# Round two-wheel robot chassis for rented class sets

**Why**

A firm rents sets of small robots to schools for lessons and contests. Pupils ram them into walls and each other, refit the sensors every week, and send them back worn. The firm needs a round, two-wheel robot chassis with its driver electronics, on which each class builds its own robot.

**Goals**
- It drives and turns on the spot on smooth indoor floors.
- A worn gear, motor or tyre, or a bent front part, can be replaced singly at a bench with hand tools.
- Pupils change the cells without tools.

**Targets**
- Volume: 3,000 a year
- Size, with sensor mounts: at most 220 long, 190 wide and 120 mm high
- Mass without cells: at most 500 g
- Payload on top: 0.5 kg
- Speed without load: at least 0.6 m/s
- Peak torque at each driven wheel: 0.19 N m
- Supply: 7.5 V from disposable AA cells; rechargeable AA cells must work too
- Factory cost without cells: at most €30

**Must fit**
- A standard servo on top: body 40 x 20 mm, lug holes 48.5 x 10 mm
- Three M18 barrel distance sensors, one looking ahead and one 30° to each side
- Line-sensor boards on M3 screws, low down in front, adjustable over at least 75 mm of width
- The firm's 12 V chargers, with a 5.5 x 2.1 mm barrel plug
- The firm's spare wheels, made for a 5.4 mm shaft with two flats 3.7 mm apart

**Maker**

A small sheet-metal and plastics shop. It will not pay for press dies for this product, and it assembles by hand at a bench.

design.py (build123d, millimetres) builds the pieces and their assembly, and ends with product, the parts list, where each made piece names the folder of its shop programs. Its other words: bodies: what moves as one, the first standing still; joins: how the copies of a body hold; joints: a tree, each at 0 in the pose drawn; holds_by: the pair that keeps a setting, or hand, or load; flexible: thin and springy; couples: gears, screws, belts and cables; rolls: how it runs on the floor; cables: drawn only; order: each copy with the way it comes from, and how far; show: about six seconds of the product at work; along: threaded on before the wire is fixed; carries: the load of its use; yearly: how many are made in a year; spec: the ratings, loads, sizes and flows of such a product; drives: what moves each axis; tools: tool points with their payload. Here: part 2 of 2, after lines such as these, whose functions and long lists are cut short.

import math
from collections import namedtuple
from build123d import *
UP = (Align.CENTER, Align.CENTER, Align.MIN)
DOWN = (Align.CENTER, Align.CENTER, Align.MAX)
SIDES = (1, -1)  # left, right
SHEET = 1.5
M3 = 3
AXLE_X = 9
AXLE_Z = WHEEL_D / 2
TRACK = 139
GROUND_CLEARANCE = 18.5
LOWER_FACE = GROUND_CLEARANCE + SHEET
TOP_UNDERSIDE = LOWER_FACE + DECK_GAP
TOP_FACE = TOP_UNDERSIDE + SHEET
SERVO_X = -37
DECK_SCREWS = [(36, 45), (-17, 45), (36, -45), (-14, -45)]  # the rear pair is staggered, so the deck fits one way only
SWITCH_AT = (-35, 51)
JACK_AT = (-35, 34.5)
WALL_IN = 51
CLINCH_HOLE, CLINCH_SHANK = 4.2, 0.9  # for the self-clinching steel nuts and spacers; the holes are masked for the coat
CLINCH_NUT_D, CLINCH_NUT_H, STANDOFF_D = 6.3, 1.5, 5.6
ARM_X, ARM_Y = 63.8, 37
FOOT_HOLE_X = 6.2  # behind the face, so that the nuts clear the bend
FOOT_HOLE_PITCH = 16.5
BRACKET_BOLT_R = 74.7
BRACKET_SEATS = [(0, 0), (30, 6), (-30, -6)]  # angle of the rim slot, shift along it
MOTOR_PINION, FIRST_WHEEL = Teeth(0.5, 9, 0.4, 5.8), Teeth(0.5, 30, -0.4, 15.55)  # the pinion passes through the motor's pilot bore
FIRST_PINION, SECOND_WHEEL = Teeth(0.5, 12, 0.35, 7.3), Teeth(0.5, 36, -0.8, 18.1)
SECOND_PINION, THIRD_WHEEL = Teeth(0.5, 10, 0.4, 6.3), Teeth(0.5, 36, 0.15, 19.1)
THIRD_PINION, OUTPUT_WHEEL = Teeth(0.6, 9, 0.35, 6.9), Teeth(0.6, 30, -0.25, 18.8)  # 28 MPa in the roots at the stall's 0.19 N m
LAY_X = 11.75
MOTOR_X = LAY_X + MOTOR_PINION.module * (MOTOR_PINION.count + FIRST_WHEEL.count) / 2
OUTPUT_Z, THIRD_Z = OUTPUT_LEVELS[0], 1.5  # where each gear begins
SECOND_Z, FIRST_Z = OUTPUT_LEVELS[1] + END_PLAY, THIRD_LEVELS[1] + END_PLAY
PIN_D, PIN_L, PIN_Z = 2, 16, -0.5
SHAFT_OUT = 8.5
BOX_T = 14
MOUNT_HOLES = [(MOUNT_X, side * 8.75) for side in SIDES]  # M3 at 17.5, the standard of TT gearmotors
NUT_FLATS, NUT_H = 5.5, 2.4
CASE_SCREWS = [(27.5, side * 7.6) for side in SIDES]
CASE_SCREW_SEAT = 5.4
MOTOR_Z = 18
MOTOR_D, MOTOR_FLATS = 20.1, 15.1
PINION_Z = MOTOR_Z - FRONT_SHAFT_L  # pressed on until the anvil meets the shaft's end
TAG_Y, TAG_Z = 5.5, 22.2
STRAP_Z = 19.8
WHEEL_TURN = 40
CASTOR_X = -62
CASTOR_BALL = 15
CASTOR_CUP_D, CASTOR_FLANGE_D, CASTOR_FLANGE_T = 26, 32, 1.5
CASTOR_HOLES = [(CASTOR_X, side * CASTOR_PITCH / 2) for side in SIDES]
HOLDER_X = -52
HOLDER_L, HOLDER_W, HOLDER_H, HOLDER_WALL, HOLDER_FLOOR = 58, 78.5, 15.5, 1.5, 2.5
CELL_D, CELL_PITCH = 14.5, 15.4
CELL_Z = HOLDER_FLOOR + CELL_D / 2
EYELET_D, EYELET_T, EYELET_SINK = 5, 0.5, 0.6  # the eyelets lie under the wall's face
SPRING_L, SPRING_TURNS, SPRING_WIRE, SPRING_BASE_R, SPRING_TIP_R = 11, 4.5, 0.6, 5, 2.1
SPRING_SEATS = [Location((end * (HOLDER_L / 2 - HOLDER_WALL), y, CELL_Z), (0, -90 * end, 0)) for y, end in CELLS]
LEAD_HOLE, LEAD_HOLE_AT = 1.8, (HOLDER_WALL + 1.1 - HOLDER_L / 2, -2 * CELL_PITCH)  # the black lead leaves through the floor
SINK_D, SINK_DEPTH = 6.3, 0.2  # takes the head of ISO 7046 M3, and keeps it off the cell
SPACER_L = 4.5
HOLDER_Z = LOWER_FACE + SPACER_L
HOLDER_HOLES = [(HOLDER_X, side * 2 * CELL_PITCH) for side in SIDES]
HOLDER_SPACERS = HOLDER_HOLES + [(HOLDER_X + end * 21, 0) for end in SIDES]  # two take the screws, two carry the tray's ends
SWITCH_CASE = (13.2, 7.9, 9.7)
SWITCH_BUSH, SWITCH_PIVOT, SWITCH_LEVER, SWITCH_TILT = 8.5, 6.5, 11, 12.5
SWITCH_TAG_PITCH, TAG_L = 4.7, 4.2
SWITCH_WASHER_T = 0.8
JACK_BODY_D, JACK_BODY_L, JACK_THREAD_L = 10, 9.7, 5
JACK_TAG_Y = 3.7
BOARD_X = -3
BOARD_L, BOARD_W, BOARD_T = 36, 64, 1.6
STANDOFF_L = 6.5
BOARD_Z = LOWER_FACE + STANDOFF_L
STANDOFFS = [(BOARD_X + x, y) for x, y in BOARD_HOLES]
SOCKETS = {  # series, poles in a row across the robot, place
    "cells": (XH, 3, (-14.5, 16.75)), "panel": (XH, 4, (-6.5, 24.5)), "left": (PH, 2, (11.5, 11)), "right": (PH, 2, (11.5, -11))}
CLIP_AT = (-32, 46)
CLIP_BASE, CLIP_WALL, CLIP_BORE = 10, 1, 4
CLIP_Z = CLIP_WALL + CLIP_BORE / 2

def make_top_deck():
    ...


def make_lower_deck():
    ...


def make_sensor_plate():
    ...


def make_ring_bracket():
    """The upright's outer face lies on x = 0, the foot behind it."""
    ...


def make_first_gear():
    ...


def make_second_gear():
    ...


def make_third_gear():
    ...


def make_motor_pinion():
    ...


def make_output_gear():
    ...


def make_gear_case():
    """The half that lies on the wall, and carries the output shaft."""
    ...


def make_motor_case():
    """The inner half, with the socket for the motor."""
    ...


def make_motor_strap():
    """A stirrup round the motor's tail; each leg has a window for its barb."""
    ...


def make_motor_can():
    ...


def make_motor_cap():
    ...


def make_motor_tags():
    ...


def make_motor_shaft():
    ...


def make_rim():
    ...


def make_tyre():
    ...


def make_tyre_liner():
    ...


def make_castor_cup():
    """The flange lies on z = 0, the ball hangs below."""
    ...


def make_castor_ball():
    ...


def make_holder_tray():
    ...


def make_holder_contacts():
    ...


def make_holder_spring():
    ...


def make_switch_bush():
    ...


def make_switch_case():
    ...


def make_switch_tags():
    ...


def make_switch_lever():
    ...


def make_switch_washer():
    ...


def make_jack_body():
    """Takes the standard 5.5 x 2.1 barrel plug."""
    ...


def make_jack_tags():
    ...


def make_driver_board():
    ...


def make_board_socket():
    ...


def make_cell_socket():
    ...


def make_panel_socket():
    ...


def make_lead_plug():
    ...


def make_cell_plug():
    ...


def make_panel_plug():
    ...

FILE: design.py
def make_lead_clip():
    """The leads are pushed in through the slit, and come out the same way."""
    with BuildPart() as clip:
        with BuildSketch(Plane.YZ):
            with Locations((0, CLIP_Z)):
                Circle(CLIP_BORE / 2 + CLIP_WALL - 0.1)
                Circle(CLIP_BORE / 2 - 0.05, mode=Mode.SUBTRACT)
                Rectangle(1, CLIP_BORE, align=(Align.CENTER, Align.MIN), mode=Mode.SUBTRACT)
        extrude(amount=3, both=True)
        with BuildSketch():
            RectangleRounded(CLIP_BASE, CLIP_BASE, 1)
        extrude(amount=CLIP_WALL)
    return clip.part


# ---------------------------------------------------------------- fasteners

def cross_recess(width, depth):
    """The two tapered slots of a cross recess, down from z = 0."""
    with BuildPart() as recess:
        for plane in (Plane.XZ, Plane.YZ):
            with BuildSketch(plane):
                Polygon((-width / 2, 0), (-0.45, -depth), (0.45, -depth), (width / 2, 0), align=None)
            extrude(amount=width / 9, both=True)
    return recess.part


def pan_screw(d, length, head_d, head_h, flange_d=0, point=0.3):
    with BuildPart() as screw:
        Cylinder(head_d / 2, head_h, align=UP)
        fillet(screw.edges().group_by(Axis.Z)[-1], 0.55 * head_h)
        if flange_d:
            Cylinder(flange_d / 2, 0.6, align=UP)
        Cylinder(d / 2, length, align=DOWN)
        chamfer(screw.edges().group_by(Axis.Z)[0], point)
        with Locations((0, 0, head_h)):
            add(cross_recess(d, 0.7 * head_h), mode=Mode.SUBTRACT)
    return screw.part


def make_frame_screw():
    return pan_screw(M3, 6, 5.2, 1.9, flange_d=6.8)


def make_motor_screw():
    return pan_screw(M3, 25, 5.6, 2.4)


def make_case_screw():
    return pan_screw(2.2, 6.5, 4.2, 1.8, point=0.85)


def make_holder_screw():
    with BuildPart() as screw:
        Cone(M3 / 2, SINK_D / 2, (SINK_D - M3) / 2, align=DOWN)
        Cylinder(2.75, 2, align=DOWN, mode=Mode.INTERSECT)
        Cylinder(M3 / 2, 8, align=DOWN)
        chamfer(screw.edges().group_by(Axis.Z)[0], 0.3)
        add(cross_recess(M3, 1.5), mode=Mode.SUBTRACT)
    return screw.part


def hexagon(flats, height):
    with BuildPart() as body:
        Cylinder(0.59 * flats, height, align=UP)
        chamfer(body.edges().filter_by(GeomType.CIRCLE), 0.08 * flats)
        with BuildSketch():
            RegularPolygon(flats / 2, 6, major_radius=False)
        extrude(amount=height, mode=Mode.INTERSECT)
    return body.part


def hex_nut(thread, flats, height):
    with BuildPart() as nut:
        add(hexagon(flats, height))
        Hole(thread / 2)
    return nut.part


def make_nut():
    return hex_nut(M3, NUT_FLATS, NUT_H)


def make_switch_nut():
    return hex_nut(6, 8, 2)


def make_jack_nut():
    return hex_nut(8, 10, 2)


def clinched(diameter, height):
    """A tapped body that stands on the sheet; its knurled shank is pressed into the sheet's hole."""
    with BuildPart() as nut:
        Cylinder(diameter / 2, height, align=UP)
        Cylinder(CLINCH_HOLE / 2, CLINCH_SHANK, align=DOWN)
        Hole(M3 / 2)
    return nut.part


def make_standoff():
    return clinched(STANDOFF_D, STANDOFF_L)


def make_holder_spacer():
    return clinched(STANDOFF_D, SPACER_L)


def make_clinch_nut():
    return clinched(CLINCH_NUT_D, CLINCH_NUT_H)


def make_gear_pin():
    with BuildPart() as pin:
        Cylinder(PIN_D / 2, PIN_L, align=UP)
        chamfer(pin.edges().filter_by(GeomType.CIRCLE), 0.2)
    return pin.part


# ---------------------------------------------------------------- places

FLIP = Rot(180, 0, 0)
GEARBOXES = [Plane((AXLE_X, side * WALL_IN, AXLE_Z), x_dir=(1, 0, 0), z_dir=(0, -side, 0)).location for side in SIDES]
AXLES = [box * Rot(0, 0, -WHEEL_TURN) for box in GEARBOXES]
WHEELS = [axle * Pos(0, 0, WALL_IN - TRACK / 2) * FLIP for axle in AXLES]
MOTORS = [box * Pos(MOTOR_X, 0, MOTOR_Z) for box in GEARBOXES]
MOUNTS = [box * Pos(x, y) for box in GEARBOXES for x, y in MOUNT_HOLES]
BRACKETS = [Rot(0, 0, angle) * Pos(BRACKET_BOLT_R + FOOT_HOLE_X, along, TOP_FACE) for angle, along in BRACKET_SEATS]
BRACKET_BOLTS = [bracket * Pos(-FOOT_HOLE_X, side * FOOT_HOLE_PITCH / 2) for bracket in BRACKETS for side in SIDES]
PLATE_BOLTS = [(ARM_X, side * ARM_Y) for side in SIDES]
HOLDER = Pos(HOLDER_X, 0, HOLDER_Z)
SWITCH = Pos(*SWITCH_AT, TOP_UNDERSIDE)
JACK = Pos(*JACK_AT, TOP_UNDERSIDE)
BOARD_TOP = Pos(BOARD_X, 0, BOARD_Z + BOARD_T)
PLUGS = {name: BOARD_TOP * Pos(at) for name, (_, _, at) in SOCKETS.items()}
MOTOR_PLUGS = [PLUGS["left"], PLUGS["right"]]

if __name__ == "__main__":
    gear_case, motor_case, strap = make_gear_case(), make_motor_case(), make_motor_strap()
    first_gear, second_gear, third_gear = make_first_gear(), make_second_gear(), make_third_gear()
    output_gear, pinion, pin = make_output_gear(), make_motor_pinion(), make_gear_pin()
    can, cap, motor_tags, motor_shaft = make_motor_can(), make_motor_cap(), make_motor_tags(), make_motor_shaft()
    rim, tyre, liner = make_rim(), make_tyre(), make_tyre_liner()
    bracket, spring, spacer, standoff = make_ring_bracket(), make_holder_spring(), make_holder_spacer(), make_standoff()
    socket, plug = make_board_socket(), make_lead_plug()
    frame_screw, motor_screw, case_screw = make_frame_screw(), make_motor_screw(), make_case_screw()
    holder_screw, nut, clinch_nut = make_holder_screw(), make_nut(), make_clinch_nut()
    assembly = Compound(children=[
        Pos(0, 0, GROUND_CLEARANCE) * make_lower_deck(),  # Lower deck-1
        Pos(0, 0, TOP_UNDERSIDE) * make_top_deck(),  # Top deck-1
        Pos(0, 0, LOWER_FACE) * make_sensor_plate(),  # Sensor plate-1
        *[place * bracket for place in BRACKETS],  # Ring bracket
        *[box * gear_case for box in GEARBOXES],  # Gear case
        *[box * motor_case for box in GEARBOXES],  # Motor case
        *[box * Pos(MOTOR_X, 0, STRAP_Z) * strap for box in GEARBOXES],  # Motor strap
        *[box * Pos(MOTOR_X, 0, PINION_Z) * pinion for box in GEARBOXES],  # Motor pinion
        *[box * Pos(LAY_X, 0) * first_gear for box in GEARBOXES],  # First gear
        *[box * second_gear for box in GEARBOXES],  # Second gear
        *[box * Pos(LAY_X, 0) * third_gear for box in GEARBOXES],  # Third gear
        *[axle * output_gear for axle in AXLES],  # Output gear
        *[box * Pos(x, 0, PIN_Z) * pin for x in (0, LAY_X) for box in GEARBOXES],  # Gear pin
        *[box * Pos(x, y, CASE_SCREW_SEAT) * FLIP * case_screw for box in GEARBOXES for x, y in CASE_SCREWS],  # Case screw
        *[motor * can for motor in MOTORS],  # Motor can
        *[motor * cap for motor in MOTORS],  # Motor cap
        *[motor * motor_tags for motor in MOTORS],  # Motor tags
        *[motor * motor_shaft for motor in MOTORS],  # Motor shaft
        *[wheel * rim for wheel in WHEELS],  # Rim
        *[wheel * tyre for wheel in WHEELS],  # Tyre
        *[wheel * liner for wheel in WHEELS],  # Tyre liner
        Pos(CASTOR_X, 0, GROUND_CLEARANCE) * make_castor_cup(),  # Castor cup-1
        Pos(CASTOR_X, 0, CASTOR_BALL / 2) * make_castor_ball(),  # Castor ball-1
        HOLDER * make_holder_tray(),  # Holder tray-1
        HOLDER * make_holder_contacts(),  # Holder contacts-1
        *[HOLDER * seat * spring for seat in SPRING_SEATS],  # Holder spring
        *[Pos(x, y, LOWER_FACE) * spacer for x, y in HOLDER_SPACERS],  # Holder spacer
        *[Pos(x, y, HOLDER_Z + HOLDER_FLOOR - SINK_DEPTH) * holder_screw for x, y in HOLDER_HOLES],  # Holder screw
        SWITCH * make_switch_bush(),  # Switch bush-1
        SWITCH * make_switch_case(),  # Switch case-1
        SWITCH * make_switch_tags(),  # Switch tags-1
        SWITCH * Location((0, 0, SWITCH_PIVOT), (0, SWITCH_TILT, 0)) * make_switch_lever(),  # Switch lever-1
        SWITCH * Pos(0, 0, SHEET) * make_switch_washer(),  # Switch washer-1
        SWITCH * Pos(0, 0, SHEET + SWITCH_WASHER_T) * make_switch_nut(),  # Switch nut-1
        JACK * make_jack_body(),  # Jack body-1
        JACK * make_jack_tags(),  # Jack tags-1
        JACK * Location((0, 0, SHEET), (0, 0, 15)) * make_jack_nut(),  # Jack nut-1
        Pos(BOARD_X, 0, BOARD_Z) * make_driver_board(),  # Driver board-1
        *[place * socket for place in MOTOR_PLUGS],  # Board socket
        *[place * plug for place in MOTOR_PLUGS],  # Lead plug
        PLUGS["cells"] * make_cell_socket(),  # Cell socket-1
        PLUGS["cells"] * make_cell_plug(),  # Cell plug-1
        PLUGS["panel"] * make_panel_socket(),  # Panel socket-1
        PLUGS["panel"] * make_panel_plug(),  # Panel plug-1
        Pos(*CLIP_AT, LOWER_FACE) * make_lead_clip(),  # Lead clip-1
        *[Pos(x, y, LOWER_FACE) * standoff for x, y in STANDOFFS],  # Standoff
        *[mount * Pos(0, 0, -SHEET) * FLIP * motor_screw for mount in MOUNTS],  # Motor screw
        *[Pos(x, y, TOP_UNDERSIDE - SHEET) * FLIP * clinch_nut for x, y in DECK_SCREWS],  # Clinch nut
        *[Pos(x, y, LOWER_FACE) * clinch_nut for x, y in CASTOR_HOLES],  # Clinch nut
        *[Pos(x, y, TOP_FACE) * frame_screw for x, y in DECK_SCREWS],  # Frame screw
        *[bolt * Pos(0, 0, -SHEET) * FLIP * frame_screw for bolt in BRACKET_BOLTS],  # Frame screw
        *[Pos(x, y, LOWER_FACE + SHEET) * frame_screw for x, y in PLATE_BOLTS],  # Frame screw
        *[Pos(x, y, GROUND_CLEARANCE - CASTOR_FLANGE_T) * FLIP * frame_screw for x, y in CASTOR_HOLES],  # Frame screw
        *[Pos(x, y, BOARD_Z + BOARD_T) * frame_screw for x, y in STANDOFFS],  # Frame screw
        *[mount * Pos(0, 0, BOX_T) * nut for mount in MOUNTS],  # Nut
        *[bolt * Location((0, 0, SHEET), (0, 0, 30)) * nut for bolt in BRACKET_BOLTS],  # Nut
        *[Pos(x, y, GROUND_CLEARANCE) * FLIP * nut for x, y in PLATE_BOLTS],  # Nut
    ])


# ---------------------------------------------------------------- product

def copies(piece, *numbers):
    return [f"{piece}-{n}" for n in numbers]


def put(names, way, travel):
    return {"put": names, "from": list(way), "travel": travel}


def thread(male, d, pitch, start, end):
    return {"male": male, "d": d, "pitch": pitch, "from": [0, 0, start], "to": [0, 0, end]}


def lead(colour, d, *points):
    """A wire through points on the frame."""
    ways = [(Vector(b) - Vector(a)).normalized() for a, b in zip([points[0], *points], [*points[1:], points[-1]])]
    return {"d": d, "finish": f"{colour} pvc", "through": [["frame", list(p), list(way)] for p, way in zip(points, ways)]}


def pole(socket, place, coming, radius=4):
    """The last points of a wire that comes level from a side, and bends down into a plug, so many pitches from its middle."""
    series, _, (x, y) = SOCKETS[socket]
    top = Vector(BOARD_X + x, y + place * series.pitch, BOARD_Z + BOARD_T + series.mated)
    bow = [top + Vector(coming) * radius * (1 - math.cos(a)) + Vector(0, 0, 1.5 + radius * math.sin(a)) for a in map(math.radians, (90, 45, 0))]
    return [tuple(p) for p in (*bow, top)]


def panel_lead(colour, place, *end):
    """One of four wires that run together from the panel plug, through the clip and up behind the left wall."""
    (x, y), z = CLIP_AT, LOWER_FACE + CLIP_Z
    spine = [Vector(p) for p in ((-11, 39, 43), (-13.5, 43, 38), (-16, 45, 31), (-20.5, y, z + 2), (x + 5, y, z), (x, y, z), (x - 5, y, z),
                                 (x - 10, y + 3, z + 1.5), (x - 12, 54, z + 7), (x - 11.5, 57, 38), (x - 9.5, 58, 47))]
    ways = [(b - a).normalized() for a, b in zip([spine[0], *spine], [*spine[1:], spine[-1]])]
    across, strand = Vector(0, 0, 1), []
    for p, way in zip(spine, ways):
        across = (across - way * across.dot(way)).normalized()
        strand.append(tuple(p + across.rotate(Axis((0, 0, 0), way), 90 * (place + 1.5))))
    return lead(colour, 1.3, *pole("panel", place, (0, 1), 6 - 1.3 * place)[::-1], *strand, *end)


def motor_leads(name, side):
    """Both leads run down the motor's front, the upper one behind the strap, which grips it, and back under the can."""
    x, y = AXLE_X + MOTOR_X, side * (WALL_IN - MOTOR_Z - TAG_Z)
    front, under, back = x + MOTOR_FLATS / 2 + 0.55, LOWER_FACE + 1.5, x - 13.3

    def run(y, place):
        end = pole(name, place, (1, 0))
        _, end_y, top = end[0]
        return [(front - 1.2, y, under + 2.4), (x + 3, y, under + 0.2), (back + 5, y, under), (back + 1.4, y, under + 1.5), (back, y, under + 5),
                (back, end_y, top - 4), (back - 1.3, end_y, top - 1.2), *end]

    upper, lower = y + side * 2.2, y
    return [lead("red", 1, (front, y, AXLE_Z + TAG_Y), (front, upper, AXLE_Z), (front + 0.1, upper, AXLE_Z - TAG_Y), *run(upper, side / 2)),
            lead("black", 1, (front + 0.3, lower, AXLE_Z - TAG_Y), *run(lower, -side / 2))]


def drive_train(name, n, side):
    """Bodies, joints, couples and joins of one gearmotor with its wheel."""
    shafts = {"wheel": 0, "third gear": LAY_X, "second gear": 0, "first gear": LAY_X, "rotor": MOTOR_X}
    levels = {"wheel": OUTPUT_Z, "third gear": THIRD_Z + 3, "second gear": SECOND_Z + 3, "first gear": FIRST_Z + 2, "rotor": MOTOR_Z}
    stages = [("third gear", "wheel", "Third gear", "Output gear", OUTPUT_WHEEL.count / THIRD_PINION.count),
              ("second gear", "third gear", "Second gear", "Third gear", THIRD_WHEEL.count / SECOND_PINION.count),
              ("first gear", "second gear", "First gear", "Second gear", SECOND_WHEEL.count / FIRST_PINION.count),
              ("rotor", "first gear", "Motor pinion", "First gear", FIRST_WHEEL.count / MOTOR_PINION.count)]
    own = lambda *pieces: [f"{piece}-{n}" for piece in pieces]
    return {
        "bodies": {f"{name} wheel": own("Output gear", "Gear pin", "Rim", "Tyre", "Tyre liner"), f"{name} third gear": own("Third gear"),
                   f"{name} second gear": own("Second gear"), f"{name} first gear": own("First gear"), f"{name} rotor": own("Motor shaft", "Motor pinion")},
        "joints": [{"name": f"{name} {part}", "type": "hinge", "on": "frame", "moves": f"{name} {part}",
                    "at": [AXLE_X + x, side * (WALL_IN - levels[part]), AXLE_Z], "axis": [0, 1, 0]} for part, x in shafts.items()],
        "couples": [{"follows": f"{name} {fast}", "drive": f"{name} {slow}", "ratio": -ratio, "between": own(small, large)} for fast, slow, small, large, ratio in stages],
        "joins": [[*own("Motor pinion", "Motor shaft"), "press"],  # on the knurl
                  [*own("Gear pin", "Output gear"), "press"],  # and shut in at both ends
                  [*own("Rim", "Output gear"), "press"],  # the usual push fit; the flats drive it
                  [*own("Tyre liner", "Rim"), "press"],  # stretched on, like the tyre between the rim's lips
                  [*own("Motor can", "Motor case"), "press"],  # between the crush ribs, and against the seat
                  [*own("Motor strap", "Motor case"), "snap"]],
        "drives": [{"joint": f"{name} wheel", "by": own("Motor can", "Motor shaft"), "rated": 0.05, "peak": 0.19, "speed": 1200, "brake": False}],
    }


def gearmotor_steps(name, n, side):
    own = lambda *pieces: [f"{piece}-{n}" for piece in pieces]
    inward, outward, pair = (0, -side, 0), (0, side, 0), (2 * n - 1, 2 * n)
    return [
        {"group": f"{name} output", "steps": [{"put": own("Output gear")}, put(own("Gear pin"), inward, 10)]},
        {"group": f"{name} motor", "steps": [{"put": own("Motor can", "Motor cap", "Motor tags", "Motor shaft")}, put(own("Motor pinion"), outward, 8)]},
        {"group": f"{name} gearmotor", "steps": [
            {"put": own("Gear case")},
            put([f"@{name} output"], inward, 20),
            put(copies("Gear pin", n + 2), inward, 12),
            put(own("Third gear"), inward, 15),
            put(own("Second gear"), inward, 15),
            put(own("First gear"), inward, 15),
            put(own("Motor case"), inward, 15),
            put(copies("Case screw", *pair), outward, 15),
            put([f"@{name} motor"], inward, 25),
            put(own("Motor strap"), inward, 30)]},
        {"put": [f"@{name} gearmotor"], "path": [[0, -side * (SHAFT_OUT + 0.15), 0], [0, 0, 20], [90, 0, 0]]},
        put(copies("Nut", *pair), inward, 12),
        put(copies("Motor screw", *pair), outward, 28),
    ]


def wheel_steps(name, n, side):
    return [
        {"group": f"{name} tyre", "steps": [{"put": [f"Tyre-{n}"]}, put([f"Tyre liner-{n}"], (0, side, 0), 30)]},
        {"group": f"{name} road wheel", "steps": [{"put": [f"Rim-{n}"]}, put([f"@{name} tyre"], (0, side, 0), 35)]},
        put([f"@{name} road wheel"], (0, side, 0), 35),
    ]


HANDS = [("left", 1, 1), ("right", 2, -1)]
TRAINS = [drive_train(*hand) for hand in HANDS]
ABOVE, BELOW = (0, 0, 1), (0, 0, -1)
BOARD_SOCKETS = [*copies("Board socket", 1, 2), "Cell socket-1", "Panel socket-1"]
BOARD_PLUGS = [*copies("Lead plug", 1, 2), "Cell plug-1", "Panel plug-1"]
CLINCH_STANDOFFS = copies("Standoff", 1, 2, 3, 4) + copies("Holder spacer", 1, 2, 3, 4)
BLACK_SHEET = {"material": "aluminium 5052-H32", "finish": "#23282b paint"}
YELLOW_ABS = {"material": "ABS", "finish": "#f0dc14 plastic"}
ACETAL = {"material": "acetal (POM)", "finish": "white plastic"}
MOTOR = "small brushed DC motor 130, 6 V, 24000 rpm, 2.1 mN m and 1 A stalled, knurled shaft end, with rear shaft"
CASTOR = "ball castor 15, pressed steel, flange with 2 holes at 38, 18.5 high"
BATTERY_HOLDER = "battery holder 5 x AA, 58 x 78.5 x 15.5, 7.5 V"
TOGGLE = "miniature toggle switch MTS-102, M6 bush, short lever, SPDT, 3 A 250 V"
DC_JACK = "DC barrel socket, panel 5.5 x 2.1, M8, 24 V 2 A"

# Ends of the supply wires
CELL_PLUS = (HOLDER_X + HOLDER_L / 2 - EYELET_SINK + EYELET_T, 2 * CELL_PITCH, HOLDER_Z + CELL_Z)
CELL_MINUS = (HOLDER_X + LEAD_HOLE_AT[0], LEAD_HOLE_AT[1], HOLDER_Z + CELL_Z - SPRING_BASE_R)  # on the first turn of the right cell's spring
TAG_EYE = TOP_UNDERSIDE - SWITCH_CASE[2] - TAG_L + 1.4
SWITCH_IN = (*SWITCH_AT, TAG_EYE)
SWITCH_OUT = (SWITCH_AT[0] + SWITCH_TAG_PITCH, SWITCH_AT[1], TAG_EYE)  # the front tag closes when the lever is pushed back
JACK_PIN = (*JACK_AT, TAG_EYE)
JACK_SLEEVE = (JACK_AT[0], JACK_AT[1] + JACK_TAG_Y, TAG_EYE)

product = {
    "name": "Two-wheel round robot chassis",
    "yearly": 3000,
    "pieces": {
        "Lower deck": {"folder": "lower_deck", **BLACK_SHEET},
        "Top deck": {"folder": "top_deck", **BLACK_SHEET},
        "Sensor plate": {"folder": "sensor_plate", **BLACK_SHEET},
        "Ring bracket": {"folder": "ring_bracket", **BLACK_SHEET},
        "Gear case": {"folder": "gear_case", **YELLOW_ABS},
        "Motor case": {"folder": "motor_case", **YELLOW_ABS},
        "Motor strap": {"folder": "motor_strap", "material": "PA6", "finish": "#e6e4de plastic", "flexible": True},
        "Motor pinion": {"folder": "motor_pinion", **ACETAL},
        "First gear": {"folder": "first_gear", **ACETAL},
        "Second gear": {"folder": "second_gear", **ACETAL},
        "Third gear": {"folder": "third_gear", **ACETAL},
        "Output gear": {"folder": "output_gear", **ACETAL},
        "Rim": {"folder": "rim", **YELLOW_ABS},
        "Tyre": {"folder": "tyre", "material": "rubber NR", "finish": "black rubber"},
        "Tyre liner": {"folder": "tyre_liner", "material": "foam", "finish": "dark grey foam"},
        "Driver board": {"folder": "driver_board", "material": "FR4", "finish": "black plastic"},
        "Motor can": {"bought": MOTOR, "material": "steel", "finish": "zinc steel", "grams": 15},
        "Motor cap": {"bought": MOTOR, "material": "PA6", "finish": "#d8d2c4 plastic", "grams": 1.2},
        "Motor tags": {"bought": MOTOR, "material": "copper", "finish": "copper", "grams": 0.035},
        "Motor shaft": {"bought": MOTOR, "material": "steel", "finish": "steel", "grams": 0.9},
        "Castor cup": {"bought": CASTOR, "material": "zinc steel", "finish": "zinc steel", "grams": 22},
        "Castor ball": {"bought": CASTOR, "material": "bearing steel", "finish": "chrome", "grams": 13.8},
        "Holder tray": {"bought": BATTERY_HOLDER, "material": "PP", "finish": "black plastic", "grams": 15},
        "Holder contacts": {"bought": BATTERY_HOLDER, "material": "steel", "finish": "nickel", "grams": 2},
        "Holder spring": {"bought": BATTERY_HOLDER, "material": "spring steel", "finish": "nickel", "grams": 0.24, "flexible": True},
        "Switch bush": {"bought": TOGGLE, "material": "brass", "finish": "nickel", "grams": 1.6, "threads": [thread(True, 6, 0.75, 0.5, SWITCH_BUSH)]},
        "Switch case": {"bought": TOGGLE, "material": "thermoset plastic", "finish": "black plastic", "grams": 1.2},
        "Switch tags": {"bought": TOGGLE, "material": "brass", "finish": "tinned", "grams": 0.1},
        "Switch lever": {"bought": TOGGLE, "material": "brass", "finish": "chrome", "grams": 0.8},
        "Switch washer": {"bought": "switch washer 6.2 x 12 x 0.8", "material": "steel", "finish": "nickel", "grams": 0.4},
        "Switch nut": {"bought": "thin panel nut M6x0.75, hexagon 8, 2 thick, brass", "material": "brass", "finish": "nickel", "grams": 0.52,
                       "threads": [thread(False, 6, 0.75, 0, 2)]},
        "Jack body": {"bought": DC_JACK, "material": "brass", "finish": "nickel", "grams": 3.5, "threads": [thread(True, 8, 0.75, 0, JACK_THREAD_L)]},
        "Jack tags": {"bought": DC_JACK, "material": "brass", "finish": "tinned", "grams": 0.1},
        "Jack nut": {"bought": "thin panel nut M8x0.75, hexagon 10, 2 thick, brass", "material": "brass", "finish": "nickel", "grams": 0.69,
                     "threads": [thread(False, 8, 0.75, 0, 2)]},
        "Board socket": {"bought": "JST PH board socket B2B-PH-K, 2 poles, 2 A", "material": "PA6", "finish": "black plastic", "grams": 0.1},
        "Lead plug": {"bought": "JST PH crimp plug PHR-2, 2 poles, 2 A", "material": "PA6", "finish": "black plastic", "grams": 0.1},
        "Cell socket": {"bought": "JST XH board socket B3B-XH-A, 3 poles, 3 A", "material": "PA6", "finish": "black plastic", "grams": 0.35},
        "Cell plug": {"bought": "JST XH crimp plug XHP-3, 3 poles, 3 A", "material": "PA6", "finish": "black plastic", "grams": 0.38},
        "Panel socket": {"bought": "JST XH board socket B4B-XH-A, 4 poles, 3 A", "material": "PA6", "finish": "black plastic", "grams": 0.45},
        "Panel plug": {"bought": "JST XH crimp plug XHP-4, 4 poles, 3 A", "material": "PA6", "finish": "black plastic", "grams": 0.5},
        "Lead clip": {"bought": "self-adhesive cable clip 10 x 10, for 4 mm, nylon", "material": "PA6", "finish": "black plastic", "grams": 0.2},
        "Standoff": {"bought": "self-clinching spacer nut M3, 6.5 high, body 5.6, knurled shank 4.2, steel", "material": "zinc steel", "finish": "zinc steel", "grams": 0.95,
                     "threads": [thread(False, M3, 0.5, STANDOFF_L, -CLINCH_SHANK)]},
        "Holder spacer": {"bought": "self-clinching spacer nut M3, 4.5 high, body 5.6, knurled shank 4.2, steel", "material": "zinc steel", "finish": "zinc steel", "grams": 0.67,
                          "threads": [thread(False, M3, 0.5, SPACER_L, -CLINCH_SHANK)]},
        "Frame screw": {"bought": "pan washer-head screw M3 x 6, cross recess, with locking patch", "material": "steel", "finish": "nickel", "grams": 0.7,
                        "threads": [thread(True, M3, 0.5, 0, -6)]},
        "Holder screw": {"bought": "countersunk screw ISO 7046 M3 x 8, cross recess, with locking patch", "material": "steel", "finish": "nickel", "grams": 0.5,
                         "threads": [thread(True, M3, 0.5, -1.65, -8)]},
        "Motor screw": {"bought": "pan head screw ISO 7045 M3 x 25, cross recess, with locking patch", "material": "steel", "finish": "nickel", "grams": 1.7,
                        "threads": [thread(True, M3, 0.5, 0, -25)]},
        "Case screw": {"bought": "TAPPING 2.2x6.5"},
        "Nut": {"bought": "ISO4032 M3", "finish": "nickel"},
        "Clinch nut": {"bought": "CLINCH M3"},
        "Gear pin": {"bought": "ISO2338 2x16"},
    },
    "bodies": {"frame": ["Lower deck-1"], **TRAINS[0]["bodies"], **TRAINS[1]["bodies"], "castor ball": ["Castor ball-1"], "switch lever": ["Switch lever-1"]},
    "joins": [
        *[join for train in TRAINS for join in train["joins"]],
        *[[socket, "Driver board-1", "solder"] for socket in BOARD_SOCKETS],
        # The plugs are held by their friction locks, and pull out by hand
        *[[plug, socket, "press"] for plug, socket in zip(BOARD_PLUGS, BOARD_SOCKETS)],
        ["Lead clip-1", "Lower deck-1", "glue"],
        *[[insert, "Lower deck-1", "press"] for insert in copies("Clinch nut", *range(1, 7)) + CLINCH_STANDOFFS],
        *[[f"Holder spring-{n}", "Holder contacts-1", "crimp"] for n in range(1, 6)],
    ],
    "joints": [
        *[joint for train in TRAINS for joint in train["joints"]],
        {"name": "castor", "type": "hinge", "on": "frame", "moves": "castor ball", "at": [CASTOR_X, 0, CASTOR_BALL / 2], "axis": [0, 1, 0]},
        {"name": "power", "type": "hinge", "on": "frame", "moves": "switch lever", "at": [*SWITCH_AT, TOP_UNDERSIDE + SWITCH_PIVOT], "axis": [0, 1, 0],
         "range": [-2 * SWITCH_TILT, 0], "holds_by": ["Switch lever-1", "Switch bush-1"]},
    ],
    "couples": [couple for train in TRAINS for couple in train["couples"]],
    "drives": [drive for train in TRAINS for drive in train["drives"]],
    "rolls": {"along": [1, 0, 0], "wheels": [["left wheel", "Tyre-1"], ["right wheel", "Tyre-2"], ["castor", "Castor ball-1"]]},
    "tools": [{"on": "Top deck-1", "at": [SERVO_X, 0, TOP_FACE], "payload_kg": 0.5}],
    "carries": [{"on": ["Top deck-1"], "newtons": 5}],

    # VBAT, 6 to 7.5 V, 3 A at most (1 A a motor, 1 A for the converter): five AA cells, red and black 22 AWG lead, XH plug (3 A), the board's
    #   3 A fuse, out to the toggle and back on the XH panel plug (3 A), and a transistor that blocks reversed cells.
    # 5 V, 1.4 A, from the board's 2 A step-down converter: the controller, three range sensor sockets (0.1 A each), the servo header (1 A),
    #   the line sensor socket and the link socket. The buyer's sensor and servo leads come down through the top deck's cable slots.
    # Left motor: bridge B of the DRV8833 (1.5 A), by a red and a black lead on the left PH plug (2 A). Right motor: bridge A, likewise.
    #   A shunt of 0.2 ohm makes each bridge chop at 1 A, which gives the 0.19 N m, and tells the controller the current; a resettable
    #   fuse in each motor's line holds the rated 0.32 A, and cuts a stall within seconds. On alkaline cells the duty is kept to 80%.
    # Stop: the toggle breaks VBAT, and with it both drives; it is drawn off.
    # Charging, from a 12 V adapter: jack, its own pole of the panel plug, a resettable fuse of 0.3 A, a diode, a Zener diode and
    #   transistor that hold 8 V, a second diode and 10 ohm, then the third pole of the cell plug: 0.27 A into a flat pack at first, 0.07 A into
    #   a full one. Only a sealed nickel-metal hydride pack joins that pole to its plus; the open holder leaves it empty.
    # There are no brakes
    "cables": [
        *motor_leads("left", 1),
        *motor_leads("right", -1),
        lead("red", 1.3, CELL_PLUS, (-20.8, 30.8, 34.6), (-18.3, 30.3, 37), (-17.5, 27.5, 41.5), *pole("cells", 1, (0, 1))),
        lead("black", 1.3, CELL_MINUS, (*CELL_MINUS[:2], 25), (-77.2, -30.4, 22.3), (-74, -29.2, 21.2), (-62, -25.2, 21.2), (-50, -17, 21.2), (-40, 2, 21.2),
             (-32, 7, 21.2), (-26, 7.5, 21.2), (-23.2, 7.5, 22.4), (-22, 7.5, 25.2), (-22, 7.5, 35), (-21.3, 8, 39.5), (-19.3, 9.7, 42.4), *pole("cells", 0, (0, -1))),
        panel_lead("red", -1.5, (-37.5, 57, 56.5), SWITCH_IN),
        panel_lead("red", -0.5, (-34, 57.5, 55.5), SWITCH_OUT),
        panel_lead("black", 0.5, (-42, 57, 56), (-44.5, 53.5, 61), (-44, 47, 64), (-40, 40.5, 62.5), JACK_SLEEVE),
        panel_lead("yellow", 1.5, (-44, 57.5, 56), (-46.5, 53.5, 61.5), (-46.5, 45, 64.5), (-42.5, 37, 63.5), JACK_PIN),
    ],
    "order": [
        {"put": ["Lower deck-1"]},
        put(copies("Clinch nut", 1, 2, 3, 4), BELOW, 10),
        put(copies("Clinch nut", 5, 6) + CLINCH_STANDOFFS, ABOVE, 10),
        put(["Lead clip-1"], ABOVE, 10),
        *gearmotor_steps(*HANDS[0]),
        *gearmotor_steps(*HANDS[1]),
        put(["Castor cup-1", "Castor ball-1"], BELOW, 20),
        put(copies("Frame screw", 13, 14), BELOW, 25),
        {"group": "board", "steps": [{"put": ["Driver board-1"]}, put(BOARD_SOCKETS, ABOVE, 10)]},
        {"put": ["@board"], "path": [[0, 0, 2.5], [-30, 0, 0], [0, 0, 55]]},
        put(copies("Frame screw", 15, 16, 17, 18), ABOVE, 50),
        put(["Holder tray-1", "Holder contacts-1", *copies("Holder spring", 1, 2, 3, 4, 5)], ABOVE, 60),
        put(copies("Holder screw", 1, 2), ABOVE, 30),
        put(BOARD_PLUGS[:3], ABOVE, 50),
        put(["Sensor plate-1"], ABOVE, 20),
        put(copies("Frame screw", 11, 12), ABOVE, 15),
        put(copies("Nut", 11, 12), BELOW, 10),
        {"group": "top", "steps": [
            {"put": ["Top deck-1"]},
            {"put": ["Switch bush-1", "Switch case-1", "Switch tags-1", "Switch lever-1"], "path": [[0, 0, -9], [-2.5, 0, -11]]},
            {"put": ["Switch washer-1"], "path": [[0, 0, 7.5], [2.5, 0, 11]]},
            {"put": ["Switch nut-1"], "path": [[0, 0, 7], [2.5, 0, 11]]},
            put(["Jack body-1", "Jack tags-1"], BELOW, 10),
            put(["Jack nut-1"], ABOVE, 10),
            put(copies("Ring bracket", 1, 2, 3), ABOVE, 10),
            put(copies("Frame screw", *range(5, 11)), BELOW, 10),
            put(copies("Nut", *range(5, 11)), ABOVE, 35)]},
        put(["Panel plug-1"], ABOVE, 50),
        put(["@top"], ABOVE, 30),
        put(copies("Frame screw", 1, 2, 3, 4), ABOVE, 10),
        *wheel_steps(*HANDS[0]),
        *wheel_steps(*HANDS[1]),
    ],
    "show": [
        {"move": {"power": -2 * SWITCH_TILT}, "seconds": 0.5},
        {"move": {"roll": 300}, "seconds": 2},
        {"move": {"roll": -100}, "seconds": 2.2},
        {"move": {"roll": 0}, "seconds": 1.2},
    ],
    "spec": {"size": [198, 170, 108], "grams": 445, "volts": 7.5,
             "loads": [{"joint": f"{name} wheel", "newton_metres": 0.19} for name, _, _ in HANDS]},
}
